I'm back from a systems integrator who equips police bomb squads. His customer guards an airport with a railway station underneath. He wants a tracked bomb disposal robot that goes where an officer now has to go: down the aisles of aircraft, coaches and railway cars. He will take twelve a year.

**Room.** The narrowest aisle on the site is 530 mm clear. The base may never be longer than 1.1 m, because it has to turn in train vestibules. The lifts on the squad's vans allow 200 kg.

**Driving.** At least 1.5 km/h on the level, and up and down the station's 30° stairs.

**Handling.** It must grip objects 2.5 m above the floor, on luggage racks and behind ceiling panels. It lifts 5 kg at full stretch and 15 kg with the arm folded in, and closes on anything up to 300 mm thick. It must not tip over, and it must not drop or lower its load when the power is cut.

**Control.** The operator is out of sight, and has to see ahead, behind, to the sides and what is being gripped. Control is by radio. Where radio is forbidden it is by cable, and the transmitters must then be dead.

**Supply and weather.** Three hours' work from its own supply, at a mean of 250 W. The vans charge at 24 V. It works outdoors in rain, from -20 to 45 °C.

**The integrator's own work.** He adds tools for this site at the gripping end and runs leads to them, and wants to fix both without drilling. He also does the repairs, with hand tools and a small hoist.

**Our side.** We are a milling, turning and plate shop. At twelve a year there is no money for moulds or dies, and we buy no special gear cutters.

---

**What tips it over**

The stretched arm sets the layout. I estimate 145 kg for the base and 40 kg for arm and load, which together pull about 370 N m on the shoulder.

Forwards, the belts leave the floor under the last road wheel, 28 mm ahead of the turret axis. The hull's middle lies 121 mm behind that line, so the base resists with 145 x 9.81 x 0.121 = 172 N m. It would fall on its nose. Sideways, the belts end 193 mm from the middle. The base resists with 275 N m, while the arm pulls with 370 - 40 x 9.81 x 0.15 = 311 N m. It falls there too.

A base that filled the aisle would leave no room to steer. A fixed track long enough for the arm would scrub in every turn and could not lift its nose on to a step. So the base stays short and narrow, and props itself up for work. Two flippers at the front move the tipping line to 447 mm. There the base resists with 768 N m against 212. Two stabilizers swing out from the flanks.

**A base for a 530 mm aisle**

The hull is 256 mm wide, with belts 42 mm wide beside it. The stowed stabilizers step out over the tracks, and the whole is 480 mm wide. With the flippers level it is about 990 mm long.

Three sprung wheels a side carry the weight. The springs are of three strengths, because the arm loads the front wheels most.

Each main track has its own 350 W motor on a 40:1 worm gearbox. At 75 rpm and 29 teeth of 14 mm that gives 1.8 km/h. A 30° stair asks 180 x 9.81 x 0.5 x 0.065 / 2 = 29 N m a side before friction. The drive gives 33 N m continuously and 80 at peak.

The flippers need high torque at low speed. A 3 kN self-locking linear actuator inside the hull pushes a 131 mm horn, which takes no width. Carrying the nose asks an estimated 1.8 kN.

**Reaching 2.5 m and folding again**

The shoulder stands 576 mm up. Links of 573 and 709 mm and a hand of 508 mm reach 2.37 m, which is too low. A longer forearm would be in the way in every aisle, so the forearm telescopes by 450 mm and the jaws reach 2.8 m.

The inner tube is 50 x 40 x 3 mm aluminium. At full stretch it bends with about 110 N m where it leaves the outer one: 110,000 / 7,000 mm³ = 16 MPa. A Tr16x4 screw drives it with 600 N and locks itself while nothing shakes it. The guides rub with about 490 N.

**Joints that lift and then hold**

Shoulder, elbow and wrist use worm gears, which are flat and leave room for a hollow shaft. A single-start worm would hold the load by itself at rest, but at 4.5° of lead only 39% of the power gets through. The shoulder would have 150 W x 0.75 x 0.39 / 0.14 rad/s = 314 N m, less than the 370 needed. Two starts give 55%, and the motors' brakes do the holding.

| Axis | Needed, N m | Rated, N m |
|---|---|---|
| Turret, on a 10° slope | 62 | 150 |
| Shoulder, 5 kg stretched | 370, and 35 to speed up | 430 |
| Elbow, 15 kg, telescope in | 260, and 17 to speed up | 300 |
| Wrist pitch, 15 kg | 82 | 100 |

The needs are estimates. Wrist roll is rated at 20 N m, camera pan and tilt at 3 N m each.

The shoulder runs in two 32010 tapered bearings, the elbow in two 32008 and the turret on a 150 x 225 mm crossed roller bearing. The bronze worm wheels of shoulder, elbow and wrist are shrunk on. Six 4 mm dowels in each would carry the peak torque alone: 580 N m on a 110 mm circle is 140 MPa of shear, and unhardened pins give way at some 240.

**Jaws that open to 360 mm**

Parallel links of 200 mm keep the jaws square to the object. One worm between two wheels moves both, and holds them at rest. It gives 70 N m, or 175 N a jaw. With dry rubber pads at a friction of 0.5 that holds 175 N, against the 147 N of 15 kg. Plugged M3 and M4 threads in the jaws take the integrator's tools, and five M4 threads take clips for his leads: two on the lower arm, two on the forearm and one on the wrist housing.

**Plate, bar and block**

- The hull is 5052 sheet, 6 and 10 mm thick, which folds and welds well. Welding softens it, so the suspension's pivots and spring posts and the stabilizers' ball posts screw into fourteen stainless inserts. These spread an M8 screw's 18 kN over an M12 thread.
- The arm joints' housings and the lower arm are milled from 6061-T6. Most deep pockets have 6.5 mm corners, which a 12 mm cutter can follow.
- Shafts and worms are turned from 42CrMo4.
- The two hoods over the jaws' wheels are thin and hollow, so they are printed in PA12 powder.
- A throated worm wheel needs a hob that matches its worm, so a gear cutter supplies these. Motors, actuators, belts, bearings, cameras and radios are bought too.

**Supply, leads and silence**

Four 12 V, 22 Ah gel batteries give 24 V and 44 Ah. A key switch and two stop buttons lie in the contactor's coil circuit, so each of them cuts every drive and lets the brakes fall.

A slip ring on the turret's axis feeds the arm, and the harness runs on through the hollow joints. In the telescope the wrist's cord lies in a loop that rolls half the stroke. A second slip ring lets the wrist turn endlessly. The harness carries 10 A, so the controller slows the arm's axes when several move together.

There are six cameras: front, rear, two at the sides, one at the jaws and one on a folding post. A link in the control cable's plug cuts the supply of both radios, with no software in between.

**Building it and opening it again**

The welded hull gets its track drives, flippers, suspension and belts, then stabilizers, batteries and the electronics tray. Deck and arm are built on a stand and hoisted on. The deck's screws lie outside the turret ring, so deck and arm also lift off as one. That is the way to the batteries. Changing them therefore takes the hoist; the gain is a hull with no large door to seal.

**Check against the brief**

- *Aisle of 530 mm:* met, 480 mm with the stabilizers stowed.
- *Base under 1.1 m:* met, about 990 mm at most.
- *200 kg:* not shown yet. The estimate is 180 kg, and the gauges, brakes, jaw drive, mats, lagging and any larger batteries asked for below must fit into the other 20. Their weight has to be worked out; the robot is to be weighed.
- *1.5 km/h:* met, 1.8.
- *Stairs of 30°:* torque met, though friction may take it past the continuous 33 N m a side; heat, grip and balance to be tested.
- *2.5 m height:* met, 2.8 m. Over a rack beside the aisle, a straight arm at 2.5 m pulls with 370 x 0.51 = 189 N m; on a level floor the controller stops it at 145 x 9.81 x 0.153 + 40 x 9.81 x 0.11 = 261.
- *5 kg at full stretch:* not shown yet. The shoulder has 430 - 370 - 35 = 25 N m to spare on an estimate, and the brakes and the stronger jaw drive asked for below take some of that, so the lift is to be tested. For balance the arm holds ahead and to the sides but not straight back, with flippers and stabilizers down. In an aisle the stabilizers can't open, so a level arm at full stretch is for straight ahead. The controller stops any move that brings the centre of gravity within 40 mm of the tipping line. A tilt sensor on its board gives it the slope: reckoned for a level floor, a centre of gravity 400 mm up would be 400 x tan 10° = 71 mm out on a slope of 10°, more than those 40 mm. Balance on slopes is to be tested. The load is still what the operator sets, and too low a figure could tip the robot, so the need not to tip over is missed there. Strain gauges on the forearm must weigh the load; where they sit, how they are sealed and how their reading follows the telescope and the arm's angle have to be worked out. On stairs the tipping line jumps from one step's edge to the next, so balance there stays to be tested.
- *15 kg folded:* missed in rain, and not shown yet in the dry. With the load's centre at the jaws' tips the wrist has 18 N m to spare and the elbow 23, both on estimates. That and the grip of wet pads are to be tested. Rain can halve the pads' friction, and then the jaws hold 2 x 175 x 0.25 = 88 N of the 147, so each must press with more than 147 / (2 x 0.25) = 294 N. That asks over 118 N m of their drive: a slower gear on the motor, which already fills the roll shaft's bore, and a stronger worm and wheels, all of which have to be worked out. Their added weight comes on the wrist. With a 206:1 gearbox that would be rated at 84 N m, only 2 more than it needs, so it has 246:1, which gives 84 x 246 / 206 = 100 N m at 12.5° a second. With the load a metre ahead of the turret axis it pulls 15 x 9.81 x 0.97 = 143 N m of the base's 172, before the arm's own weight, so the flippers go down first.
- *300 mm grip:* met, 360 mm.
- *Holding without power:* met at shoulder, elbow and wrist by brakes, which even without friction hold 0.4 x 222 x 27 = 2,400, 0.4 x 204 x 23.5 = 1,900 and 0.1 x 246 x 19 = 470 N m against 370, 260 and 82. Those of turret and wrist roll hold 600 against 62 and 45 against the rated 20. It is missed at the telescope and the jaws, whose screw and worm are sure to hold only at rest. Their leads of 5.2° and 4.5° are close to the angle of friction of greased bronze, so whether they creep on a shaking robot is to be tested. Both motors must get brakes, and room for these in forearm and hand has to be worked out.
- *Views:* met by six cameras, of which the operator sees one at a time.
- *Radio and cable:* the robot has both, and the cable's plug silences the radios. Their reach into metal cabins and below ground isn't shown and is to be tested. The operator's console is not part of this design; who supplies it has to be asked of the integrator.
- *Three hours:* met by a thin margin with new, warm batteries, missed in the cold. Emptied in about three and a half hours, gel gives some 80% of its 1,056 Wh, or 845, against the 750 needed. Once they have aged below 750 / 845 = 89% of that, the need is missed warm too, so room must be found for larger ones, or the integrator asked to change them that early. At -20 °C gel batteries lose much of their capacity, and I expect a shortfall. Mats heated from the van, and lagging on all sides, must keep them warm for the three hours. They now stand on the bare floor, so the tray must rise to make room beneath them. How far it can rise under its leads, how strong the mats and how thick the lagging must be has to be worked out, and then tested.
- *Charging at 24 V:* not shown yet. The socket on the deck's switch box takes 12 A, and gel needs some 28 V to fill; whether the vans' chargers keep to both is a question for the integrator.
- *Rain and temperature:* seals, gaskets and glands throughout; to be tested. How hot the drives get in the barely vented hull at 45 °C must be worked out first.
- *Tools and leads without drilling:* met, by plugged threads in the jaws for tools and along the arm for the leads' clips. With threads on the lower arm alone, leads would need straps over the 709 mm from elbow to wrist, so forearm and wrist housing have them too. Between these two a lead needs a coil for the telescope's 450 mm, and while one is fitted, a setting in the controller must keep the wrist's roll to half a turn each way; it isn't in the model yet.
- *Repairs with hand tools and a hoist:* met for the batteries and tray. Bearings and shrunk-on wheels need a press, so we supply ready-pressed spares that unscrew by hand: road wheels on their cranks, drive shafts in their housings, the shoulder, and the arm beyond it in one piece. The front shafts are pressed into their bearings on the robot itself, so for them we supply a screw tool that draws them out and in, which we still have to design. Tensioning a main belt takes a shortened key, since the drive's screws lie 10 mm behind the sprocket.

The model that follows doesn't have the strain gauges, the roll setting, the stronger jaw drive, the brakes on telescope and jaws, or the batteries' mats, lagging and higher tray. I won't release it before they are all in it and the open tests are passed.

design.py (build123d, millimetres) builds the pieces and their assembly, and ends with product, the parts list, where each made piece names the folder of its shop programs. Its other words: bodies: what moves as one, the first standing still; joins: how the copies of a body hold; joints: a tree, each at 0 in the pose drawn; stops: copies that meet at the end of a range; loops: pins that close a linkage; couples: gears, screws, belts and cables; springs: their two ends; cables: drawn only; order: each copy with the way it comes from, and how far; show: about six seconds of the product at work; bends: pressed aside as the other moves; yearly: how many are made in a year; spec: the ratings, loads, sizes and flows of such a product; drives: what moves each axis; tools: tool points with their payload. Part 1 of 7:

FILE: design.py
"""Narrow tracked bomb disposal robot. x forward, y to the robot's left, z up; the turret axis stands on the origin."""

from contextlib import contextmanager
from functools import cache, partial
from math import acos, atan2, copysign, cos, degrees, dist, hypot, pi, radians, sin, sqrt, tan

from build123d import *


def polar(radius, angle, centre=(0, 0)):
    return centre[0] + radius * cos(radians(angle)), centre[1] + radius * sin(radians(angle))


def circle_of(d, count, first=0, centre=(0, 0)):
    return [polar(d / 2, first + 360 * k / count, centre) for k in range(count)]


def grid(xs, ys):
    return [(x, y) for x in xs for y in ys]


def shifted(points, by):
    return [(p[0] + by[0], p[1] + by[1], *p[2:]) for p in points]


def on(z, points):
    return [(x, y, z) for x, y in points]


# ---------------------------------------------------------------- standard sizes
PITCH = {3: 0.5, 4: 0.7, 5: 0.8, 6: 1, 8: 1.25, 10: 1.5, 12: 1.5, 16: 1, 20: 1.5, 32: 1.5}  # from M12 up, the fine threads of glands, vents and buttons
CLEARANCE = {3: 3.4, 4: 4.5, 5: 5.5, 6: 6.6, 8: 9}
CAP_HEAD = {3: 5.5, 4: 7, 5: 8.5, 6: 10, 8: 13}  # ISO 4762
COUNTERBORE = {3: 6.5, 4: 8, 5: 10, 6: 11, 8: 15}
HEX_KEY = {3: 2.5, 4: 3, 5: 4, 6: 5, 8: 6}
LEAD_IN, K5 = 0.5, 0.01  # K5: the interference of a bearing's seats
SHIM = 0.5  # nominal; each shim is picked at assembly to set its bearings' play
EDGE_BREAK = 0.3  # at 45 degrees, on the square outside edges of the pieces that are too long to be tumbled

# ---------------------------------------------------------------- hull (side view: x, z)
HULL_REAR, HULL_FRONT, HULL_BOTTOM, HULL_TOP = -290, 104, 72, 398
HULL_INSIDE, SIDE_T, FLOOR_T, BEND_R = 118, 10, 6, 9
HULL_SIDE = HULL_INSIDE + SIDE_T
FLOOR_Z = HULL_BOTTOM + FLOOR_T
TAIL_X, TAIL_TOP, NOSE_R = -470, 231, 80
FLOOR_TABS, TAB_L = (-160, 30), 40
INSERT_M, INSERT_L = 12, 9.5  # welding softens the sides, so pivots and posts are screwed into steel inserts, which end under the outer face
GASKET_T, GASKET_FREE, DECK_T = 1, 1.2, 12  # the rubber gaskets are squeezed by a sixth
DECK_GAP, DECK_GASKET_FREE, DECK_SPACER_D = 4, 6, 8  # the deck stands on spacers, and its foam gasket takes up the welded rim's steps
DECK_Z = HULL_TOP + DECK_GAP + DECK_T
DECK_SCREW_X = (-274, -208, -142, -58, 58, 92)  # clear of the turret ring, so that deck and arm lift off as one
DECK_SCREWS = grid(DECK_SCREW_X, (-HULL_INSIDE - SIDE_T / 2, HULL_INSIDE + SIDE_T / 2))
RADIO_GLAND, ACTUATOR_GLAND, CAMERA_GLAND, MOTOR_GLAND_Z = (26, 325), (24, 283), (0, 275), (310, 340)  # y, z in the rear wall
REAR_GLANDS = [(s * y, z) for y, z in (RADIO_GLAND, ACTUATOR_GLAND) for s in (-1, 1)] + [CAMERA_GLAND]
VENT_Z, VENT_HOLE = (205, 377), 32.6  # inlet and outlet for the gas of charging, 6 cm2 each as EN 62485-2 asks
FLIPPER_GLAND, FRONT_CAMERA_GLAND = (29, 140), (-34, 345)  # y, z; the first lies behind the flippers' pivot, so that they hardly draw on their leads
FRONT_GLANDS = [(s * FLIPPER_GLAND[0], FLIPPER_GLAND[1]) for s in (-1, 1)] + [FRONT_CAMERA_GLAND]
ISOLATOR_AT, ISOLATOR_WAY, ISOLATOR_SCREWS, ISOLATOR_STUD = (-45, 369), 40, grid((-20, 20), (-20, 20)), 10  # outside on the left, where a hand gets round its knob
CLIP_OFFSET, CLIP_STRAP, ACTUATOR_CLIP = 10, 1, (-266, 388)  # from a clip's screw to its lead
ROD_Z, ROD_HOLE, BOOT_SCREWS = 213, 44, circle_of(55, 4, 45)
DECK_GLAND, GLAND_PLATE_T, GLAND_PLATE_SCREWS = (89, -103), 5, [(70, -109), (90, -85)]
SHELF_T, SHELF_FRONT, SHELF_SCREWS = 12, -404, [(-455, 224), (-420, 224)]
RADIO_X, RADIO_Y, RADIO_SIZE, RADIO_HEIGHTS = -440, 76, (69, 118), (236, 254)
RADIO_SCREWS = [(0, -26), (0, 26)]
ANTENNA_AT = {-1: (-16, -21), 1: (12, 14)}  # the right one stands clear of the elbow when the arm lies back
REAR_CAMERA_X = -440
HATCH_AT, HATCH_SIZE, HATCH_SCREWS = (-264, -28), (42, 96, 8), grid((-14, 14), (-41, 41))
BOX_AT, BOX_SIZE, BOX_SCREWS = (-179, 0), (87, 100, 41), grid((-37.5, 37.5), (-44, 44))
BOX_Z, HATCH_WAY, BOX_WAY = DECK_Z + GASKET_T, (24, 64, 8), (72, 84, 14)  # the fuses are reached through the way under the box
STOP_AT, KEY_AT, LAMP_AT, BOX_SOCKETS = (17, 17), (-22, 17), (-14, -28), [(-10, 24), (22, 24)]
RADIO_SOCKET = (33, 10)  # from the robot's middle, and under the radio's top
FRONT_CAMERA, FRONT_CAMERA_TILT, BRACKET_SCREW_Z, LAMP_SOCKET = (216, 410), 18, (372, 390), (142.5, 455)
CAMERA_D, CAMERA_L, CAMERA_FOOT, CAMERA_SCREW, CAMERA_LEAD = 48, 50, 28, 8, (0, 11)

# ---------------------------------------------------------------- batteries and electronics
BATTERY = (181, 76, 167)
POLES, POLE_FLOOR, POLE_H, STRING_FUSE = {"plus": (-78.5, 26), "minus": (78.5, 26)}, BATTERY[2] - 16, 4, (20, 8)
BATTERY_AT, BUFFER_T = grid((-187, 1), (-73.5, 73.5)), 9.5  # 6.5 of room at each wall, which foam fills
PAD_T, TRAY_T = 3, 5
POST_L = BATTERY[2] + PAD_T
TRAY_Z = FLOOR_Z + POST_L + TRAY_T
POSTS, POST_D = grid((-255, -115, -60, 58), (-29.5, 29.5)), 12
GUARD_POSTS, GUARD_DROP, GUARD_SIDE, GUARD_T = circle_of(168, 4, 45), 95, 140, 3  # the guard hangs from the deck, and lifts off with it
GUARD_Z = DECK_Z - DECK_T - GUARD_DROP - GUARD_T
CAPSULE_D, CAPSULE_L, CAPSULE_TAIL, ROTOR_D, ROTOR_L = 25, 54, 14, 12, 14  # the turret's slip ring, from its flange
DOG_POSTS, DOG_DROP, DOG_T = grid((24,), (-10, 10)), 75, 3
TRAY_WAYS = [(-268, 16, 40), (-96, 16, 40), (82, 36, 72)]  # x, length and width
SERVO_AT, SERVO_SCREWS = [(-224, -78), (-224, 78)], grid((-50, 50), (-22, 22))
FUSE_AT, CONTACTOR_AT, EAR_SCREWS = (-215, 0), (-141, 0), [(-28, 0), (28, 0)]
CONVERTER_AT, MODULE_SCREWS = (-126, -76), [(-35, 0), (35, 0)]
SERVO, CONTACTOR, FUSE, CONVERTER = (88, 58, 26), (44, 38, 42), (44, 50, 24), (60, 50, 22)
CONTROLLER_AT, VIDEO_AT, CONTROLLER_SIZE, CONTROLLER_HOLES = (-36, -76), (-36, 76), (90, 60), grid((-41, 41), (-26, 26))
DRIVER_AT, DRIVER_SIZE, DRIVER_HOLES = [(48, -76), (-5, 0), (48, 76)], (72, 46), grid((-32, 32), (-19, 19))
CONTROLLER_PLUGS = {"supply": (-36, 0), "panel": (-17, 24), "bus": (17, 24), "video": (2, -25), "coil": (38, 0)}
VIDEO_PLUGS = {"supply": (-37, 0), "arm": (38, 0), "radio": (-29, -25), "controller": (-11, -25), "right": (13, -25), "left": (28, -25),
               "transmitter": (-29, 25), "tether": (-14, 25), "rear": (1, 25), "front": (15, 25), "lamp": (28, 25)}
DRIVER_PLUGS = {"supply": (-30, 0), "bus": (30, 0), "A": (0, 17), "B": (0, -17)}
JUNCTION_PLUGS = {"supply": (-30, 0), "head": (30, 0), "wrist": (0, 17), "telescope": (0, -17)}
BOARD_T, SPACER_L = 1.6, 5

# ---------------------------------------------------------------- running gear (x, z; y from the middle outward)
SPROCKET, FRONT_WHEEL = (-395, 152), (202, 104)
ROAD_WHEELS = [(-282 + 155 * k, 64) for k in range(3)]
ROLLERS, ROLLER_R, ROLLER_STAY, ROLLER_BRACKET_T = [(-193, 172.8), (-16, 158.6)], 19, (-22, -15), 4
WHEEL_Y, WHEEL_W, WHEEL_D, TREAD_D, FLANGE_T, FLANGE_D = 144, 56, 110, 80, 6, 152
CORE_Y, CORE_W = WHEEL_Y + FLANGE_T, WHEEL_W - 2 * FLANGE_T
ROLLER_END = CORE_Y + CORE_W + 0.4
SPROCKET_M, SPROCKET_Z = 4, 29
BELT_W, BELT_TOOTH, BELT_BAND, BELT_LUG, LUG_PITCH = 42, 6, 7, 11, 25
BELT_PITCH = 14  # at the cords; the band rides on the sprocket's tips
CAP_D, CAP_SCREWS = 62, circle_of(50, 3, 60)
HOUSING_SEAT, HOUSING_SCREWS, HOUSING_D, HOUSING_SCREW_Y = 64, circle_of(78, 4, 45), 94, 134
BEARING_CAP_T, BEARING_CAP_SCREWS, CLIP_T = 3, circle_of(62, 3), 1.2
TAKE_UP, LUG_X, LUG_SIZE = (-4, 8), -456, (24, 14, 10)  # the rear drive slides along x, and a screw in a lug draws it back
SHAFT_BEARING_Y, SHAFT_BEARING_W, SHAFT_END = 119.7, 20.6, 185.5
SPIGOT_SHORT = 0.6  # the housing stays off the gearbox, so that its screws pinch even a side rolled 0.5 thin
HOUSING_TOP = SHAFT_BEARING_Y + SHAFT_BEARING_W
DRAW_SCREW_Y = (HULL_SIDE + HOUSING_TOP) / 2
GEARBOX_W, MOTOR_OFFSET = 74, 46
CRANK_Y, CRANK_T, CRANK_RANGE = 131, 10, (-4, 9)  # an unloaded wheel drops and keeps the belt taut
WHEEL_BOSS, BUMP_D, BUMP_PIN, BUMP_GIVE = 34, 26, 16, 3  # a rubber buffer over each wheel ends its rise, and gives 3 degrees more
PIVOT_FLANGE, PIVOT_FLANGE_D, PIVOT_BUSH = 2.8, 36, (16, 22, 30)  # under its screw's 18 kN the flange bears 85 N m before it lifts
CRANK_PIVOT, CRANK_EYE, SPRING_ANCHOR, STOP_RADIUS = (64, 22), (58, 64), (-13, 78), 24  # from the wheel's centre; the radius from the pivot
SPRING_Y, SPRING_SEAT, SPRING_POST_D, SPRING_SHANK = 170, 8, 16, 18
# Wire, diameter, coils and free length. Fitted they pull 165, 455 and 715 N, since the arm puts 100, 285 and 445 N on the wheels
# Their end loops are drawn in to fit the posts: at the bump stop these see 610, 710 and 760 MPa, and under 900 with the buffer squeezed.
SUSPENSION = {"Rear spring": (4.5, 28, 8, 88.9), "Middle spring": (5.5, 34, 7, 86.1), "Front spring": (6.5, 38, 6, 87.6)}

# ---------------------------------------------------------------- flippers (along and across the flipper)
FLIPPER_L, FLIPPER_ANGLE, FLIPPER_RANGE = 248.5, 39, (-9.5, 46)
FRAME_Y, FRAME_T, TIP_Y, RETAINER_SCREWS = 45, 12, 60, circle_of(54, 3, 60)
HORN, CROSS_BARS, SIDE_CAMERA, FRAME_CLIP = (26, 128), [(95, -18), (178, 0)], (122, 20), (56, 6)
HORN_PIN, CLEVIS, CLEVIS_GAP, CLEVIS_T, CLEVIS_FEET = 16, (-170, 175), 7.3, 15, (-256, -146)
CLEVIS_SCREWS = grid(CLEVIS_FEET, (-CLEVIS_GAP - CLEVIS_T / 2, CLEVIS_GAP + CLEVIS_T / 2))

# ---------------------------------------------------------------- stabilizers (y from the middle outward, z)
HINGE_X, HINGE_FOOT, HINGE_LEAN, KNUCKLE_L = 118, (118, 245), 20, 110
STABILIZER_SWING, STABILIZER_DOWN = 90, 70  # the foot is lowest at the second
STABILIZER_Y, STABILIZER_T = 186, 6
HINGE_SCREWS = [(84, 275), (84, 320), (84, 365)]
BALL_Y, BALL_NECK, REAR_BALL, ROD_BALL = 156, 11, (-268, 314), (5, 251)
LUG_GAP, LUG_CHEEKS, LUG_THROAT, LUG_PIN = BALL_NECK + 0.2, (10, 22), 17, (8, 40, 6, 11)  # half the fork's gap; the pin's shoulder and thread

# ---------------------------------------------------------------- turret
RING_M, RING_Z, PINION_Z, PINION_ANGLE = 2, 123, 18, 141
PINION_AT = polar(RING_M * (RING_Z + PINION_Z) / 2, PINION_ANGLE)
RING_BOTTOM, RING_SEAT, RING_TOP, TURRET_TOP, TURRET_D = 421, 440, 445, 464, 250
SLEW_INNER_SCREWS, SLEW_OUTER_SCREWS = circle_of(168, 8, 22.5), circle_of(210, 12)
TURRET_MOTOR_SCREWS, GUARD_SCREWS = circle_of(44, 4, 45), [(12, -27), (12, 27)]

# ---------------------------------------------------------------- arm (x along each link, y across it, z toward the robot's right)
SHOULDER, ARM_ANGLE, FOREARM_ANGLE, HAND_ANGLE = (43, 576), 115.3, 15.8, 10.6
ELBOW, WRIST = (573, -10), (709, -28)
WORM_M, WORM_D, WORM_SEAT, WORM_END = 2.5, 32, 36, 48  # shoulder and elbow share the worm
WORM_STARTS, SHRINK = 2, 0.09  # the worms of shoulder, elbow and wrist turn at 9 degrees of lead, and the motors' brakes hold them; their wheels are shrunk on and dowelled
SHOULDER_Z, ELBOW_Z = 54, 47
SHOULDER_WORM, ELBOW_WORM = (WORM_D + WORM_M * SHOULDER_Z) / 2, (WORM_D + WORM_M * ELBOW_Z) / 2
WORM_CAP_SCREWS = grid((-18, 18), (-18, 18))
DRUM_R, DRUM_HALF, WORM_BOX, FOOT_T, FOOT_HALF = 84, 44, 64, 16, 72
SHOULDER_DROP = SHOULDER[1] - TURRET_TOP
DRUM_SCREWS = circle_of(157, 8, 22.5)
FOOT_SCREWS, FOOT_DOWELS = grid((-52, 30), (-52, 52)), [(-40, 0), (40, 0)]
GEARHEAD, HARNESS_X, HARNESS_Y, HARNESS_SCREWS = 46, -12, 54, [(-19, 12), (19, 12)]
SHOULDER_CAN, ELBOW_CAN, TELESCOPE_CAN = 180, 170, 66  # the gearmotors' lengths
ENCODER_R, ENCODER_SCREWS = 52, [(0, -9), (0, 9)]
CHEEK_Z, CHEEK_T, CHEEK_END, SHAFT_HEX = 46, 26, 215, 42
CHEEK_SCREWS, HUB_SCREWS = grid((132, 194), (36, 70)), circle_of(83, 3, 40)
ARM_FRONT, ARM_BACK, ARM_FAR, ARM_NEAR, ARM_ROOT, HARNESS_B = 15, 90, 20, 72, 112, 53
ELBOW_R, ELBOW_FACE, ELBOW_NEAR, ELBOW_PLANE, ELBOW_TOP = 76, 17, 81, 46, 54
ELBOW_SCREWS, ELBOW_FLANGE_SCREWS, ELBOW_FLANGE, GREASE_PLUG = circle_of(140, 6, 0), circle_of(54, 6, 0), 64, polar(27, 50)
WORM_CASE_R, WORM_CASE_X, STEP_SCREWS = 12, (536, 512), [(346, 92), (346, 36)]  # the worm's case is rounded from there on, far side and near
ELBOW_MOTOR_X, ELBOW_MOTOR_SCREWS = 496, grid((-32, -56), (-11, 11))
ARM_COVER_SCREWS = [(226, 19.5), (316, 19.5), (406, 19.5), (494, 19.5), (226, 92), (350, 92), (512, 84)]
ARM_BOARD, ARM_BOARD_FLOOR = (272, 54), 62
ELBOW_CASE_D, ELBOW_COVER_T, ELBOW_BORE, BAY_ROOF = 126, 10, 18, 46
ENCODER_WAY_W, ENCODER_WAY_TOP = 6, 28.5  # a notch in the foot of the wall between motor bay and case, under the arm's cover
BRIDGE_AT, BRIDGE_TOP, BRIDGE_BEND, BRIDGE_SLOPE, BRIDGE_END, BRIDGE_SEAL_Z = (69, 145), 83, 16, 15, 52, 58  # the harness's conduit over the elbow's wheel
SLEEVE_NEAR, SLEEVE_FAR, SLEEVE_HALF, SLEEVE_END, SLEEVE_FLOOR = 15, -44, 64, 262, 1
BEAM_Y, BEAM_Z, BEAM, INNER, BEAM_WALL, TUBE_WALL = WRIST[1], -19, (60, 50), (50, 40), 4, 3
BEAM_START, BEAM_END, INNER_START, INNER_END, STROKE = 50, 600, 70, 640, 450
BEAM_SCREWS, BEAM_SUNK = grid((92, 246), (-48, -8)), 1
SLEEVE_COVER_SCREWS = [(-72.5, 0), (-20, 61), (100, 61), (175, 31.5), (256, 20), (150, 5.5), (240, -61), (100, -61), (-20, -61)]
SLEEVE_LID_SCREWS = [(90, 13), (120, 54), (150, 38), (248, 14)]
SLEEVE_BOARD, SOCKET_AT, SOCKET_ANGLE = (74, 33.5), (140, 49.5), 73.7
BREATHER_AT = (212, 18.5)  # the telescope draws 0.9 litre a stroke
FOREARM_CLIPS, WRIST_CLIP = [(64, SLEEVE_HALF, 6), (240, 35, 6)], (0, -61)  # plugged threads that take the clips of an accessory's lead
BLOCK_X, BLOCK_SCREW_X, SHOE_SCREW_X, COLLAR_X, TONGUE_SCREW_X = 20, 35, (80, 92), 594, (618, 632)
CONDUIT_AT, CONDUIT_D, CONDUIT_END, SCREW_GUARD_D, NUT_END, WIPER_T = (12.5, 17.5), 8, 575, 22, BEAM_START + 30, 2
TONGUE = (INNER[0] - 2 * TUBE_WALL - 0.6, INNER[1] - 2 * TUBE_WALL - 0.6)  # 0.3 a side for the extrusion's bore
WRIST_M, WRIST_WORM_D, WRIST_Z = 2, 24, 38
WRIST_WORM = (WRIST_WORM_D + WRIST_M * WRIST_Z) / 2
WRIST_R, WRIST_FAR, WRIST_NEAR, WRIST_PLANE, WRIST_BACK = 50, -46, 4, -21, -45
WRIST_SCREWS, WRIST_FLANGE_SCREWS = circle_of(92, 4, 45), circle_of(44, 6, 0)
PITCH_LEAD, ROLL_LEAD_D, ROLL_LEADS, LEAD_SEAL_L = (-58, -28, -9), 10, ((-2, 0), (2, 0)), 8  # where leads leave the wrist
ELBOW_CLAMP_SCREWS, WRIST_CLAMP_SCREWS = circle_of(27, 6), circle_of(14.5, 3)
ROLL_Y, ROLL_Z, ROLL_LUG, ROLL_REAR, ROLL_FRONT, CASE_FRONT = -46, -94, 45, -32, 62, 82
ROLL_M, ROLL_TEETH, IDLER_TEETH = 1.5, 46, 18
IDLER_Y = ROLL_M * (ROLL_TEETH + IDLER_TEETH) / 2
ROLL_MOTOR_Y = IDLER_Y + ROLL_M * IDLER_TEETH
ROLL_SCREWS, ROLL_CAP_SCREWS, ROLL_MOTOR_SCREWS = circle_of(67, 4, 45), circle_of(39, 3), circle_of(25, 4, 45)
ROLL_END, SLIP_RING_SCREWS, ROLL_SEAL = 12 - SHIM, circle_of(35, 3), (55, 63, 5)
CASE_SCREWS = [polar(41.8, a) for a in (30, 150, 210, 270, 330)] + [polar(21.3, a, (0, ROLL_MOTOR_Y)) for a in (30, 150)]

# ---------------------------------------------------------------- gripper (x along it, y toward the upper jaw)
PALM_REAR, PALM_FRONT, PALM_HALF, NOSE_REAR, NOSE_FRONT, PLATE_T = 94, 150, 20.3, 205, 224, 5
PALM_SCREWS, GRIP_MOTOR_SCREWS = grid((-9, 9), (-21, 21)), [(0, -12.5), (0, 12.5)]
PLATE_SCREWS, PLATE_SMALL_SCREWS, NOSE_SCREWS = grid((104, 138), (-29, 29)), grid((145,), (-13, 0, 13)), grid((209.5, 219.5), (-13, 13))
GUIDE_PIVOT, DRIVE_PIVOT, LINK_L, LINK_T, LINK_Z, LINK_ANGLE, LINK_RANGE = (160, 54), (183, 26), 200, 10, 10.15, 11.2, (2.5, 71)
PLATE_PIVOTS = [(x, s * y) for x, y in (GUIDE_PIVOT, DRIVE_PIVOT) for s in (-1, 1)]
JAW_PIN = (DRIVE_PIVOT[0] - GUIDE_PIVOT[0], DRIVE_PIVOT[1] - GUIDE_PIVOT[1])
JAW_TIP, JAW_FACE, FINGER_START, JAW_PAD_T = 151, -60, 26, 3
FINGER_SCREWS = [(52, JAW_FACE + 4), (52, JAW_FACE + 11)]  # they plug the threads that take jaw tools
TIP_SCREW = (135, JAW_FACE + 15, 0)
GRIP_M, GRIP_Z, GRIP_WORM_D = 1.5, 22, 19
THRUST_T, WORM_BUSH, PIN_BUSH = 7.5, (12, 14, 8), (10, 12)  # the worm takes 4.5 kN along its axis at the rated grip
GRIP_LEAD_X, GRIP_CAMERA_SCREWS = 100, [(112, 0), (130, 0)]

# ---------------------------------------------------------------- camera post and head
POST_FOOT, POST_ANGLE, POST_L_MAST, POST_SOCKET = (11, 102), 92.3, 220, 30
POST_FOOT_SCREWS = grid((-15, 41), (BEAM_Z - 12, BEAM_Z + 12))
FOLD_SPAN, FOLD_BACK, FOLD_STOP_R, FOLD_PIN, LUG_T = 110, 85, 12, 6, 16
PAN_FRONT, PAN_SOCKET_Z, PAN_SCREW_Z, PAN_SCREWS = 82, 46, 68, circle_of(20, 4, 45)
PAN_DRAIN_D, PAN_DRAIN_Z = 4.5, 32.5  # underneath, at the housing's floor: it lets out the rain that follows the leads down the hollow shaft
FORK_REAR, FORK_BACK_T, FORK_GAP, FORK_H, FORK_L, FORK_T, TILT_X = 85, 15, 64, 78, 210, 20, 172
FORK_SCREWS, FORK_COVER_SCREWS = [(7, -24), (7, 24)], grid((25, 104, 183), (-35, 35))
FORK_LEAD_X, TILT_SCREWS, TILT_BORE = 40, [(-15, 0), (15, 0)], 7

# ---------------------------------------------------------------- teeth, keyways and drive flats; but for the sprocket and ring gear
SPROCKET_PLAY, RING_PLAY, ROLL_PLAY, WORM_PLAY = 0.3, 0.12, 0.1, 0.1  # backlash; the worm wheels' in modules
PINION_H, ROLL_GEAR_W, ROLL_GEAR_Z = 23, 13.2, ROLL_FRONT + 6.4
SHOULDER_SPAN, SHOULDER_HUB, GRIP_SPAN, ROLL_SPAN = (-13, 13), (-16, 16), (-7.3, 7.3), (69, 81)  # from and to, along the axis
ELBOW_SPAN, ELBOW_HUB = (ELBOW_PLANE - 12, ELBOW_PLANE + 12), (ELBOW_PLANE + 12 + SHIM, ELBOW_PLANE + 26)
WRIST_SPAN, WRIST_HUB = (WRIST_PLANE - 8, WRIST_PLANE + 8), (WRIST_PLANE + 2, WRIST_PLANE + 12)
SHOULDER_RIM, ELBOW_RIM, WRIST_RIM = 100, 94, 40  # the bores of the bronze wheels
SHOULDER_LIP, WRIST_WHEEL_RECESS = (120, 9, 15), 57  # the lip: diameter, from and to
# Six dowels between hub and wheel carry each peak torque without the shrink fit, at 140, 100 and 60 MPa of shear.
WHEEL_DOWEL, SHOULDER_DOWELS, ELBOW_DOWELS, WRIST_DOWELS = (4, 14), circle_of(110, 6), circle_of(102.5, 6), circle_of(52, 6)
SPROCKET_KEY, PINION_KEY, ROLL_KEY = (8, 15.8), (4, 7.8), (2, 5)  # DIN 6885: width, and floor from the axis
HEX_L, ELBOW_HEX, WRIST_HEX, LINK_SQUARE = 14, 35, 21, 10.5

# ================================================================ sketches and features
CUT = Mode.SUBTRACT
UP, DOWN, FORE, AFT, LEFT, RIGHT = (0, 0, 1), (0, 0, -1), (1, 0, 0), (-1, 0, 0), (0, 1, 0), (0, -1, 0)


def closed(runs, z=0):
    """The face inside runs of one point (a corner) or three (an arc), joined by straight lines. It looks up."""
    runs = [[Vector(*p, z) for p in run] for run in runs]
    edges = []
    for run, after in zip(runs, runs[1:] + runs[:1]):
        if len(run) == 3:
            edges.append(Edge.make_three_point_arc(*run))
        if (after[0] - run[-1]).length > 1e-5:
            edges.append(Edge.make_line(run[-1], after[0]))
    face = Face(Wire(edges))
    return face if face.normal_at().Z > 0 else -face


def outline(*corners, z=0):
    """A polygon. A third number rounds that corner, or chamfers it if it is negative."""
    runs = []
    for before, corner, after in zip(corners[-1:] + corners[:-1], corners, corners[1:] + corners[:1]):
        here, size = Vector(*corner[:2]), (corner[2] if len(corner) > 2 else 0)
        back, ahead = (Vector(*before[:2]) - here).normalized(), (Vector(*after[:2]) - here).normalized()
        half = acos(max(-1, min(1, back.dot(ahead)))) / 2
        if size > 0:
            points = [here + back * (size / tan(half)), here + (back + ahead).normalized() * (size / sin(half) - size), here + ahead * (size / tan(half))]
            runs.append([(p.X, p.Y) for p in points])
        else:
            runs += [[(p.X, p.Y)] for p in ([here - back * size, here - ahead * size] if size else [here])]
    return closed(runs, z)


def wrap_angles(circles):
    """Where a band that runs anticlockwise round circles (x, y, r) meets and leaves each. A negative r lies outside the band."""
    leave = [degrees(atan2(b[1] - a[1], b[0] - a[0]) - acos((a[2] - b[2]) / dist(a[:2], b[:2]))) for a, b in zip(circles, circles[1:] + circles[:1])]
    return [(meet, meet + ((out - meet + 1e-6) % 360 if c[2] >= 0 else -((meet - out) % 360))) for c, meet, out in zip(circles, leave[-1:] + leave[:-1], leave)]


def wrapped(*circles, z=0):
    """The face inside a band round circles."""
    return closed([[polar(c[2], t, c) for t in ((a, (a + b) / 2, b) if c[2] and abs(b - a) > 0.01 else (a,))] for c, (a, b) in zip(circles, wrap_angles(circles))], z)


def rectangle(x0, x1, y0, y1, r=0, z=0):
    return outline((x0, y0, r), (x1, y0, r), (x1, y1, r), (x0, y1, r), z=z)


def centred(w, h, r=0, z=0, at=(0, 0)):
    return rectangle(at[0] - w / 2, at[0] + w / 2, at[1] - h / 2, at[1] + h / 2, r, z)


def disc(d, z=0, at=(0, 0)):
    return Face(Wire.make_circle(d / 2, Plane((*at, z))))


def hexagon(flats, z=0, r=0):
    return outline(*[(*at, r) for at in circle_of(flats / cos(pi / 6), 6)], z=z)


def slot(a, b, width, z=0):
    return wrapped((*a, width / 2), (*b, width / 2), z=z)


def arc_slot(centre, radius, first, last, width, pin, z=0):
    """A curved slot whose ends stop a pin at the two angles."""
    inset = degrees((width - pin) / 2 / radius)
    a, b, half = first + inset, last - inset, width / 2
    end = lambda angle, turn: [polar(half, angle + t, polar(radius, angle, centre)) for t in turn]
    side = lambda r, angles: [polar(r, t, centre) for t in angles]
    return closed([side(radius + half, (a, (a + b) / 2, b)), end(b, (0, 90, 180)), side(radius - half, (b, (a + b) / 2, a)), end(a, (180, 270, 360))], z)


def section(*corners):
    """Half the section of a round piece, from corners (diameter, z) and an optional chamfer."""
    return Plane.XZ * outline(*[(c[0] / 2, c[1], *(-size for size in c[2:])) for c in corners])


def half_tooth(module, teeth, backlash, r):
    """Half the angle that an involute tooth of 20 degrees takes at that radius."""
    pitch = module * teeth / 2
    base = pitch * cos(radians(20))
    involute = lambda r: sqrt(max(r * r / base / base - 1, 0)) - acos(min(base / r, 1))
    return degrees((pi * module / 2 - backlash) / 2 / pitch + involute(pitch) - involute(r))


def gear(module, teeth, backlash, z=0, turn=0, foot=0):
    """The first tooth lies on +x. foot: degrees by which a tooth widens at its root."""
    pitch, half = module * teeth / 2, partial(half_tooth, module, teeth, backlash)
    base, root, tip = pitch * cos(radians(20)), pitch - 1.25 * module, pitch + module
    start = max(base, root)
    flank, runs = (start, (2 * start + tip) / 3, tip), []
    for k in range(teeth):
        middle = turn + 360 * k / teeth
        runs += [[polar(root, middle - half(root) - foot)]] * (base > root)
        runs += [[polar(r, middle - half(r)) for r in flank], [polar(r, middle + half(r)) for r in flank[::-1]]]
        runs += [[polar(root, middle + half(root) + foot)]] * (base > root)
    return closed(runs, z)


def corners_near(sketch, *points):
    return [sketch.vertices().sort_by_distance((*p, 0))[0] for p in points]


def rim(part, z):
    """The outer edges of the largest flat face at that height."""
    return max((f for f in part.faces().filter_by(Plane.XY) if abs(f.center().Z - z) < 1e-3), key=lambda f: f.area).outer_wire().edges()


def sink_tool(points, way, *steps):
    """Takes a round tool of steps (diameter, depth) out of the piece at each point."""
    tool = Solid.revolve(section((0, 0), *steps, (0, steps[-1][1])), 360, Axis.Z)
    add([Plane(p, z_dir=way).location * tool for p in points], mode=CUT)


def drill(points, d, depth, way=DOWN):
    sink_tool(points, way, (d, 0), (d, depth))


def seat(points, d, depth, way=DOWN):
    """A bore with a lead-in."""
    sink_tool(points, way, (d + 2 * LEAD_IN, 0), (d, LEAD_IN), (d, depth))


def tap(points, m, depth, way=DOWN):
    """A blind thread, with its core hole two pitches deeper."""
    core = round(m - PITCH[m] + 0.01, 1)
    sink_tool(points, way, (m, 0), (m, depth), (core, depth), (core, depth + 2 * PITCH[m]))


def countersink(points, m, depth, way=DOWN, sunk=0):
    """For ISO 10642 heads, flush or sunk below the face."""
    across = 2.24 * m + 2 * sunk
    sink_tool(points, way, (across, 0), (CLEARANCE[m], (across - CLEARANCE[m]) / 2), (CLEARANCE[m], depth))


def counterbore(points, m, sunk, depth, way=DOWN):
    sink_tool(points, way, (COUNTERBORE[m], 0), (COUNTERBORE[m], sunk), (CLEARANCE[m], sunk), (CLEARANCE[m], depth))


def keyseat(width, z0, z1, floor):
    """A DIN 6885 A key's seat along z, on the +x side of a shaft."""
    extrude(Plane.YZ * slot((0, z0 + width / 2), (0, z1 - width / 2), width, z=floor), width, mode=CUT)


def keyway(size, z0, z1):
    width, floor = size
    extrude(rectangle(0, floor, -width / 2, width / 2, z=z0), z1 - z0, mode=CUT)


def worm_wheel(module, teeth, worm_d, starts, span, bore):
    """A throated right-hand wheel, whose gaps wrap round the worm and open toward the faces. The first tooth lies on +x halfway up."""
    pitch, middle = module * teeth / 2, sum(span) / 2
    distance, radii = pitch + worm_d / 2, [pitch + k * module for k in (-1.25, 0, 1.3)]
    flank = lambda side, t: [polar(r, side * (180 / teeth - half_tooth(module, teeth, (WORM_PLAY + t * t / 100 / teeth) * module, r))) for r in radii]
    gap = lambda t: Pos(-distance, 0) * closed([flank(-1, t), flank(1, t)[::-1]])
    cutter = Solid.make_loft([(Pos(distance, starts * pi * module * t / 360, middle) * Rot(0, t, 0) * gap(t)).outer_wire() for t in range(-54, 55, 18)])
    with BuildPart() as p:
        extrude(disc(2 * pitch + 2.4 * module, span[0]), span[1] - span[0])
        revolve(Plane.XZ * disc(worm_d - 2 * module, at=(distance, middle)), Axis.Z, mode=CUT)
        add([Rot(0, 0, 360 * (k + 0.5) / teeth) * cutter for k in range(teeth)], mode=CUT)
        extrude(Pos(0, 0, span[0]) * bore, span[1] - span[0], mode=CUT)
    return p.part


def worm_groove(module, d, half, starts):
    """Cuts right-hand starts from -half to half; a groove crosses +x at z = 0."""
    pitch, flank = pi * module, tan(radians(20))
    width = lambda r: pitch / 4 + (r - d / 2) * flank
    root, over = d / 2 - 1.25 * module, d / 2 + 1.2 * module
    groove = Plane.XZ * outline((root, -width(root)), (over, -width(over)), (over, width(over)), (root, width(root)))
    turn = Solid.sweep(groove, Edge.make_helix(starts * pitch, starts * pitch, d / 2), is_frenet=True)
    count = int(half / pitch + 1.5)
    for k in range(1 - starts - count, count):
        add(Pos(0, 0, k * pitch) * turn, mode=CUT)


def round_over(start, length, radius, way):
    """Rounds an edge along x from a face that looks up (way 1) or down, and toward +y. It runs out as the cutter leaves it."""
    arc = [polar(radius, a, (radius + 2, -radius)) for a in (180, 135, 90)]
    cutter, place = closed([[(0, -radius)], arc, [(0, 0)]]), Pos(start[0], start[1] + 2, start[2]) * Rot(0, 90 - 90 * way, 0)
    add(place * Solid.revolve(Plane.XZ * cutter, 360, Axis.Z), mode=CUT)
    add(Solid.extrude(place * Rot(0, 0, -90) * (Plane.XZ * cutter), (length, 0, 0)), mode=CUT)


def edge_frame(p, q):
    return Pos(*p) * Rot(0, 0, degrees(atan2(q[1] - p[1], q[0] - p[0])))


def fold(panels, t):
    """Builds a bent sheet from panels (face, parent, edge start, edge end, angle). Each flange stands to the left of its edge."""
    places = [Location()]
    extrude(panels[0][0], t)
    for face, parent, p, q, angle in panels[1:]:
        edge, axis = places[parent] * edge_frame(p, q), (t + BEND_R if angle > 0 else -BEND_R)
        bend = Solid.revolve(Plane.XZ * rectangle(0, dist(p, q), 0, t), abs(angle), Axis((0, 0, axis), (angle, 0, 0)))
        places.append(edge * Pos(0, 0, axis) * Rot(angle, 0, 0) * Pos(0, 0, -axis))
        add([edge * bend, places[-1] * Solid.extrude(face, (0, 0, t))])


# ================================================================ hull
def crank_points(offset):
    return shifted(ROAD_WHEELS, offset)


def turned_crank(point, angle):
    """Where a point of the bell crank lies once the wheel has risen by that angle."""
    x, y = (a - b for a, b in zip(point, CRANK_PIVOT))
    return polar(hypot(x, y), degrees(atan2(y, x)) - angle, CRANK_PIVOT)


BUMP_AT = polar((WHEEL_BOSS + BUMP_D) / 2, 104, turned_crank((0, 0), CRANK_RANGE[1]))
INSERTS = crank_points(CRANK_PIVOT) + crank_points(SPRING_ANCHOR) + [REAR_BALL]


def take_up_window():
    """A slot for the bearing housing, with an ear for each of its screws."""
    along = lambda at, width: slot(*[(at[0] + x, at[1]) for x in TAKE_UP], width)
    with BuildSketch() as s:
        add([along(SPROCKET, HOUSING_SEAT + 0.4)] + [along(at, 7) for at in shifted(HOUSING_SCREWS, SPROCKET)])
        fillet([v for v in s.vertices() if min(abs(dist((v.X, v.Y), (SPROCKET[0] + x, SPROCKET[1])) - HOUSING_SEAT / 2 - 0.2) for x in TAKE_UP) < 0.01 and 10 < abs(v.Y - SPROCKET[1]) < 31], 1)
    return s.face()


@cache
def make_hull_side():
    with BuildPart() as p:
        with BuildSketch() as s:
            add(outline((TAIL_X, 104, 20), (HULL_REAR, HULL_BOTTOM - 4, 60), (FRONT_WHEEL[0], HULL_BOTTOM - 4), (FRONT_WHEEL[0], FRONT_WHEEL[1] + NOSE_R), (HULL_FRONT, FRONT_WHEEL[1] + NOSE_R, 12),
                        (HULL_FRONT, HULL_TOP), (HULL_REAR, HULL_TOP), (HULL_REAR, TAIL_TOP, 6), (TAIL_X, TAIL_TOP, 3)))
            add(disc(2 * NOSE_R, at=FRONT_WHEEL))
            fillet(corners_near(s, (FRONT_WHEEL[0] - 71, HULL_BOTTOM - 4)), 12)
            add([rectangle(x - TAB_L / 2 - 0.2, x + TAB_L / 2 + 0.2, 0, FLOOR_Z) for x in FLOOR_TABS], mode=CUT)
        extrude(amount=SIDE_T)
        extrude(take_up_window(), SIDE_T, mode=CUT)
        drill(on(SIDE_T, [FRONT_WHEEL]), HOUSING_SEAT, SIDE_T)
        drill(on(SIDE_T, SHELF_SCREWS), CLEARANCE[6], SIDE_T)
        drill(on(SIDE_T, shifted(HOUSING_SCREWS, FRONT_WHEEL) + shifted(ROLLERS, ROLLER_STAY)), 6, SIDE_T)
        drill(on(SIDE_T, INSERTS), INSERT_M, SIDE_T)
        drill(on(SIDE_T, ROLLERS), 8, SIDE_T)
        drill(on(SIDE_T, [(ACTUATOR_CLIP[0], ACTUATOR_CLIP[1] - CLIP_OFFSET)]), 4, SIDE_T)
        drill(on(SIDE_T, crank_points(polar(STOP_RADIUS, 90, CRANK_PIVOT))), 9.98, SIDE_T)  # pins that end the wheels' drop
        drill(on(SIDE_T, crank_points(BUMP_AT)), BUMP_PIN - 0.03, SIDE_T)
        tap([(x, HULL_TOP, SIDE_T / 2) for x in DECK_SCREW_X], 5, 16, RIGHT)
    return p.part


@cache
def make_left_hull_side():
    """The same plate, with a window for the isolator's studs."""
    with BuildPart() as p:
        add(make_hull_side())
        drill(on(SIDE_T, [ISOLATOR_AT]), ISOLATOR_WAY, SIDE_T)
        drill(on(SIDE_T, shifted(ISOLATOR_SCREWS, ISOLATOR_AT)), 5, SIDE_T)
    return p.part


@cache
def make_tension_lug():
    """y outward from the hull's side."""
    height, width, thick = LUG_SIZE
    with BuildPart() as p:
        extrude(outline((-height / 2, 0), (height / 2, 0), (height / 2, width, 4), (-height / 2, width, 4)), thick)
        drill([(0, DRAW_SCREW_Y - HULL_SIDE, thick)], CLEARANCE[6], thick)
    return p.part


@cache
def hull_floor_panels():
    corner = BEND_R + FLOOR_T
    x0, x1, height = HULL_REAR + corner, HULL_FRONT - corner, HULL_TOP - HULL_BOTTOM - corner
    wall = lambda d, heights: Face(rectangle(0, 2 * HULL_INSIDE, 0, height).outer_wire(), [disc(d, at=(HULL_INSIDE, z - HULL_BOTTOM - corner)).outer_wire() for z in heights])
    edge = [(x0, -HULL_INSIDE), *[(x + s * TAB_L / 2, -y) for x in FLOOR_TABS for s, y in ((-1, HULL_INSIDE), (-1, HULL_SIDE), (1, HULL_SIDE), (1, HULL_INSIDE))], (x1, -HULL_INSIDE)]
    return [(outline(*edge, *[(x, -y) for x, y in edge[::-1]]),),
            (wall(ROD_HOLE, [ROD_Z]), 0, (x1, HULL_INSIDE), (x1, -HULL_INSIDE), 90),
            (wall(VENT_HOLE, VENT_Z), 0, (x0, -HULL_INSIDE), (x0, HULL_INSIDE), 90)]


@cache
def make_hull_floor():
    front = lambda points: [(HULL_FRONT, y, z - HULL_BOTTOM) for y, z in points]
    rear = lambda points: [(HULL_REAR, y, z - HULL_BOTTOM) for y, z in points]
    with BuildPart() as p:
        fold(hull_floor_panels(), FLOOR_T)
        countersink(on(0, POSTS), 5, FLOOR_T, UP)
        drill(on(0, CLEVIS_SCREWS), CLEARANCE[8], FLOOR_T, UP)
        drill(front(shifted(BOOT_SCREWS, (0, ROD_Z))), CLEARANCE[3], FLOOR_T, AFT)
        drill(front([(s * y, z) for s in (-1, 1) for y, z in HINGE_SCREWS]), CLEARANCE[8], FLOOR_T, AFT)
        drill(front(grid((0,), BRACKET_SCREW_Z)), CLEARANCE[6], FLOOR_T, AFT)
        drill(front(FRONT_GLANDS), 12, FLOOR_T, AFT)
        drill(rear(REAR_GLANDS), 12, FLOOR_T, FORE)
        drill(rear(grid((0,), MOTOR_GLAND_Z)), 20, FLOOR_T, FORE)
    return p.part


def gasket(outside, inside, screws, hole=CLEARANCE[4], thick=GASKET_FREE):
    with BuildPart() as p:
        extrude(outside, thick)
        extrude(inside, thick, mode=CUT)
        if screws:
            drill(on(thick, screws), hole, thick)
    return p.part


@cache
def make_deck_gasket():
    outside, inside = rectangle(HULL_REAR, HULL_FRONT, -HULL_SIDE - 3, HULL_SIDE + 3, 3), rectangle(HULL_REAR + FLOOR_T + 2, HULL_FRONT - FLOOR_T - 2, 2 - HULL_INSIDE, HULL_INSIDE - 2, 3)
    return gasket(outside, inside, DECK_SCREWS, DECK_SPACER_D, DECK_GASKET_FREE)


@cache
def make_hatch_gasket():
    return gasket(centred(*HATCH_SIZE[:2], 4), centred(*HATCH_WAY), HATCH_SCREWS)


@cache
def make_box_gasket():
    return gasket(centred(*BOX_SIZE[:2], 4), centred(*BOX_WAY), BOX_SCREWS)


def around_pinion(points):
    """From the pinion's axes (x away from the turret) to the deck's."""
    return [polar(hypot(*q), degrees(atan2(q[1], q[0])) + PINION_ANGLE, PINION_AT) for q in points]

@cache
def make_deck():
    with BuildPart() as p:
        extrude(rectangle(HULL_REAR - 1, HULL_FRONT + 1, -HULL_SIDE - 4, HULL_SIDE + 4, 5), DECK_T)
        drill(on(DECK_T, [(0, 0)]), 148, DECK_T)
        drill(on(DECK_T, [PINION_AT]), 28.5, DECK_T)
        extrude(centred(*BOX_WAY, at=BOX_AT), DECK_T, mode=CUT)
        extrude(centred(*HATCH_WAY, at=HATCH_AT), DECK_T, mode=CUT)
        countersink(on(DECK_T, DECK_SCREWS), 5, DECK_T)
        countersink(on(DECK_T, around_pinion(TURRET_MOTOR_SCREWS)), 4, DECK_T)
        drill(on(DECK_T, SLEW_INNER_SCREWS), 6, DECK_T)
        drill(on(DECK_T, GUARD_POSTS), 5, DECK_T)
        drill(on(DECK_T, shifted(BOX_SCREWS, BOX_AT) + shifted(HATCH_SCREWS, HATCH_AT) + around_pinion(GUARD_SCREWS) + GLAND_PLATE_SCREWS), 4, DECK_T)
        drill(on(DECK_T, [DECK_GLAND]), 13, DECK_T)
    return p.part


@cache
def make_gland_plate():
    with BuildPart() as p:
        extrude(outline((62, -116, 3), (102, -116, 3), (102, -77, 3), (85, -77, 3), (62, -104, 3)), GLAND_PLATE_T)
        drill(on(GLAND_PLATE_T, [DECK_GLAND]), 12, GLAND_PLATE_T)
        countersink(on(GLAND_PLATE_T, GLAND_PLATE_SCREWS), 4, GLAND_PLATE_T)
    return p.part


@cache
def make_service_hatch():
    """For a look at the leads at the rear of the tray, and to dry the hull."""
    with BuildPart() as p:
        extrude(centred(*HATCH_SIZE[:2], 4), HATCH_SIZE[2])
        countersink(on(HATCH_SIZE[2], HATCH_SCREWS), 4, HATCH_SIZE[2])
    return p.part


@cache
def make_switch_box():
    length, width, height = BOX_SIZE
    with BuildPart() as p:
        extrude(centred(length, width, 4), height)
        chamfer(rim(p, height), 1)
        extrude(centred(length - 10, width - 10, 14), height - 5, mode=CUT)
        countersink(on(height, BOX_SCREWS), 4, height)
        drill(on(height, [LAMP_AT]), 8, 5)
        for s in (-1, 1):
            drill([(STOP_AT[0], s * width / 2, STOP_AT[1])], 16, 8, (0, -s, 0))
        drill([(KEY_AT[0], -width / 2, KEY_AT[1])], 12, 9, LEFT)
        drill([(-length / 2, y, z) for y, z in BOX_SOCKETS], 12, 5, FORE)
    return p.part


@cache
def make_radio_shelf():
    with BuildPart() as p:
        extrude(rectangle(TAIL_X, SHELF_FRONT, -HULL_INSIDE, HULL_INSIDE, 1), SHELF_T)
        for s in (-1, 1):
            drill(on(SHELF_T, shifted(RADIO_SCREWS, (RADIO_X, s * RADIO_Y))), CLEARANCE[6], SHELF_T)
            drill(on(SHELF_T, [(REAR_CAMERA_X + s * CAMERA_SCREW, 0)]), CLEARANCE[4], SHELF_T)
            tap([(x, s * HULL_INSIDE, z - TAIL_TOP + SHELF_T) for x, z in SHELF_SCREWS], 6, 12, (0, -s, 0))
    return p.part


def under_camera(along, below):
    """A point in the side view, measured from the middle of the front camera."""
    return polar(below, -90 - FRONT_CAMERA_TILT, polar(along, -FRONT_CAMERA_TILT, FRONT_CAMERA))


@cache
def make_camera_bracket():
    with BuildPart() as p:
        extrude(outline((HULL_FRONT, 362), (124, 362, 6), (146, 394, 8), under_camera(-22, CAMERA_FOOT + 8), (*under_camera(16, CAMERA_FOOT + 8), 2), (*under_camera(16, CAMERA_FOOT), 1), (*under_camera(-54, CAMERA_FOOT), 6),
                        (156, 476, 4), (129, 476, 4), (129, 399, 6), (HULL_FRONT, 399), z=-10), 20)
        tap([(HULL_FRONT, z, 0) for z in BRACKET_SCREW_Z], 6, 12, FORE)
        drill(on(0, [under_camera(s * CAMERA_SCREW, CAMERA_FOOT + 8) for s in (-1, 1)]), CLEARANCE[4], 8, (*polar(1, 90 - FRONT_CAMERA_TILT), 0))
        drill(on(10, [LAMP_SOCKET]), 12, 20)
    return p.part


@cache
def make_electronics_tray():
    with BuildPart() as p:
        extrude(rectangle(HULL_REAR + 9, HULL_FRONT - 19, 3 - HULL_INSIDE, HULL_INSIDE - 3, 8), TRAY_T)
        for x, *size in TRAY_WAYS:
            extrude(centred(*size, 7, at=(x, 0)), TRAY_T, mode=CUT)
        drill(on(TRAY_T, POSTS), CLEARANCE[5], TRAY_T)
        drill(on(TRAY_T, [q for at in SERVO_AT for q in shifted(SERVO_SCREWS, at)] + shifted(EAR_SCREWS, CONTACTOR_AT) + shifted(EAR_SCREWS, FUSE_AT)), 4, TRAY_T)
        drill(on(TRAY_T, shifted(MODULE_SCREWS, CONVERTER_AT)), 4, TRAY_T)
        drill(on(TRAY_T, shifted(CONTROLLER_HOLES, CONTROLLER_AT) + shifted(CONTROLLER_HOLES, VIDEO_AT) + [q for at in DRIVER_AT for q in shifted(DRIVER_HOLES, at)]), 3, TRAY_T)
    return p.part


@cache
def make_tray_post():
    with BuildPart() as p:
        extrude(disc(POST_D), POST_L)
        tap([(0, 0, POST_L)], 5, 12)
        tap([(0, 0, 0)], 5, 12, UP)
    return p.part


@cache
def make_cable_guard():
    """Carries the turret's slip ring, and keeps the fixed leads under the shoulder's motor, which swings round above it."""
    with BuildPart() as p:
        extrude(centred(GUARD_SIDE, GUARD_SIDE, 10), GUARD_T)
        drill([(0, 0, GUARD_T)], CAPSULE_D + 0.5, GUARD_T)
        drill(on(GUARD_T, SLIP_RING_SCREWS), 3, GUARD_T)
        drill(on(GUARD_T, GUARD_POSTS), CLEARANCE[5], GUARD_T)
    return p.part


@cache
def make_slip_ring_dog():
    """Hangs from the turret plate and turns the slip ring's rotor by a rubber bush, which takes up their run-out."""
    with BuildPart() as p:
        extrude(wrapped((0, 0, 11), *[(*at, 6) for at in DOG_POSTS]), DOG_T)
        drill([(0, 0, DOG_T)], ROTOR_D + 1, DOG_T)
        drill(on(DOG_T, DOG_POSTS), CLEARANCE[5], DOG_T)
    return p.part


@cache
def make_battery_pad():
    with BuildPart() as p:
        extrude(centred(110, 50, 6), PAD_T + 1)  # squeezed by a quarter
    return p.part


@cache
def make_battery_buffer():
    with BuildPart() as p:
        extrude(centred(60, 110, 6), BUFFER_T)
    return p.part


def board(size, holes):
    with BuildPart() as p:
        extrude(centred(*size, 2), BOARD_T)
        drill(on(BOARD_T, holes), 3.2, BOARD_T)
    return p.part


@cache
def make_controller_board():
    return board(CONTROLLER_SIZE, CONTROLLER_HOLES)


@cache
def make_video_board():
    return board(CONTROLLER_SIZE, CONTROLLER_HOLES)


@cache
def make_driver_board():
    return board(DRIVER_SIZE, DRIVER_HOLES)


@cache
def make_junction_board():
    return board(DRIVER_SIZE, DRIVER_HOLES)


# ================================================================ running gear (z outward)
@cache
def make_sprocket():
    with BuildPart() as p:
        extrude(gear(SPROCKET_M, SPROCKET_Z, SPROCKET_PLAY, foot=0.2), CORE_W)
        drill([(0, 0, CORE_W)], 34, 8)
        seat([(0, 0, 0)], 25.03, CORE_W, UP)
        keyway(SPROCKET_KEY, 0, CORE_W)
        tap(on(CORE_W, CAP_SCREWS), 4, 11)
        tap(on(0, CAP_SCREWS), 4, 11, UP)
    return p.part


@cache
def make_wheel_flange():
    with BuildPart() as p:
        revolve(section((36, 0), (FLANGE_D, 0, 1.5), (FLANGE_D, FLANGE_T, 1.5), (CAP_D + 1, FLANGE_T, 0.5), (CAP_D + 1, 2.5), (36, 2.5)), Axis.Z)
        drill(on(2.5, CAP_SCREWS), CLEARANCE[4], 2.5)
    return p.part


@cache
def make_hub_cap():
    with BuildPart() as p:
        revolve(section((0, 0), (CAP_D, 0), (CAP_D, 3.5, 0.5), (36, 3.5), (30, 5), (0, 5)), Axis.Z)
        countersink(on(3.5, CAP_SCREWS), 4, 3.5)
    return p.part


@cache
def make_road_wheel():
    with BuildPart() as p:
        revolve(section((42 - K5, 0, 0.5), (WHEEL_D, 0, 1.5), (WHEEL_D, FLANGE_T), (TREAD_D, FLANGE_T), (TREAD_D, WHEEL_W - FLANGE_T), (WHEEL_D, WHEEL_W - FLANGE_T), (WHEEL_D, WHEEL_W, 1.5),
                        (CAP_D + 1, WHEEL_W, 0.5), (CAP_D + 1, 51), (42 - K5, 51, 0.5), (42 - K5, 32), (36, 32), (36, 12), (42 - K5, 12)), Axis.Z)  # seats for two 6004 bearings
        tap(on(51, CAP_SCREWS), 4, 8)
    return p.part


@cache
def make_wheel_axle():
    with BuildPart() as p:
        revolve(section((0, -14.5), (16.05, -14.5, 0.6), (16.05, -3), (26, -3), (26, 0), (20 + K5, 0), (20 + K5, 43.8, 0.6), (0, 43.8)), Axis.Z)
        tap([(0, 0, 43.8)], 8, 17)
        tap([(0, 0, -14.5)], 8, 17, UP)
    return p.part


def bush(outer, bore, length):
    with BuildPart() as p:
        revolve(section((bore, 0, 0.3), (outer, 0, 0.3), (outer, length, 0.3), (bore, length, 0.3)), Axis.Z)
    return p.part


def tube(d, wall, start, end):
    with BuildPart() as p:
        extrude(disc(d, start), end - start)
        drill([(0, 0, start)], d - 2 * wall, end - start, UP)
    return p.part


@cache
def make_wheel_spacer():
    return bush(26, 20.2, 20)


@cache
def make_shaft_spacer():
    return bush(32, 25.2, CORE_Y - HOUSING_TOP)


@cache
def make_eye_spacer():
    return bush(22, HORN_PIN + 0.2, FRAME_Y - 7.2)


@cache
def make_ball_post():
    """Under its screw's 18 kN the foot bears 80 N m before it lifts; the stalled actuator gives 67."""
    height = BALL_Y - BALL_NECK - HULL_SIDE
    with BuildPart() as p:
        revolve(section((8.5, 0), (34, 0, 0.3), (34, 5), (18, height - 3), (18, height, 0.3), (8.5, height)), Axis.Z)
    return p.part


@cache
def make_bearing_housing():
    """Its lip and its cap hold the 3205 bearing both ways."""
    lip, top = SHAFT_BEARING_Y - HULL_INSIDE, HOUSING_TOP - HULL_INSIDE
    with BuildPart() as p:
        revolve(section((46, SPIGOT_SHORT), (HOUSING_SEAT - 0.05, SPIGOT_SHORT, 0.5), (HOUSING_SEAT - 0.05, SIDE_T), (HOUSING_D, SIDE_T), (HOUSING_D, top, 1), (52 - K5, top, 0.5), (52 - K5, lip), (46, lip)), Axis.Z)
        counterbore(on(top, HOUSING_SCREWS), 6, HOUSING_TOP - HOUSING_SCREW_Y, top - SIDE_T)
        tap(on(top, BEARING_CAP_SCREWS), 3, 8.5)
        tap([(-HOUSING_D / 2, 0, DRAW_SCREW_Y - HULL_INSIDE)], 6, 16, FORE)
    return p.part


@cache
def make_bearing_cap():
    with BuildPart() as p:
        extrude(disc(75), BEARING_CAP_T)
        drill([(0, 0, BEARING_CAP_T)], 46, BEARING_CAP_T)
        for at in HOUSING_SCREWS:
            extrude(disc(12, at=at), BEARING_CAP_T, mode=CUT)
        countersink(on(BEARING_CAP_T, BEARING_CAP_SCREWS), 3, BEARING_CAP_T)
    return p.part


@cache
def make_drive_shaft():
    seat, groove = 25 + K5, SHAFT_BEARING_Y - CLIP_T - 0.1  # for a circlip to DIN 471
    with BuildPart() as p:
        revolve(section((0, 50), (seat, 50, 1), (seat, groove), (23.9, groove), (23.9, SHAFT_BEARING_Y), (seat, SHAFT_BEARING_Y), (seat, HOUSING_TOP), (32, HOUSING_TOP), (32, CORE_Y), (25, CORE_Y), (25, SHAFT_END, 1), (0, SHAFT_END)), Axis.Z)
        keyseat(8, 72, 100, 8.5)
        keyseat(8, CORE_Y + 4, CORE_Y + 32, 8.5)
        tap([(0, 0, SHAFT_END)], 8, 17)
    return p.part


@cache
def make_front_shaft():
    inner = TIP_Y + FLANGE_T
    with BuildPart() as p:
        revolve(section((0, FRAME_Y), (20 + K5, FRAME_Y, 0.6), (20 + K5, FRAME_Y + FRAME_T), (26, FRAME_Y + FRAME_T), (26, TIP_Y), (32, TIP_Y), (32, inner + 8), (25 + K5, inner + 8), (25 + K5, SHAFT_END, 1), (0, SHAFT_END)), Axis.Z)
        keyseat(8, inner + 12, inner + 40, 8.5)
        keyseat(8, CORE_Y + 4, CORE_Y + 32, 8.5)
        tap([(0, 0, SHAFT_END)], 8, 17)
    return p.part
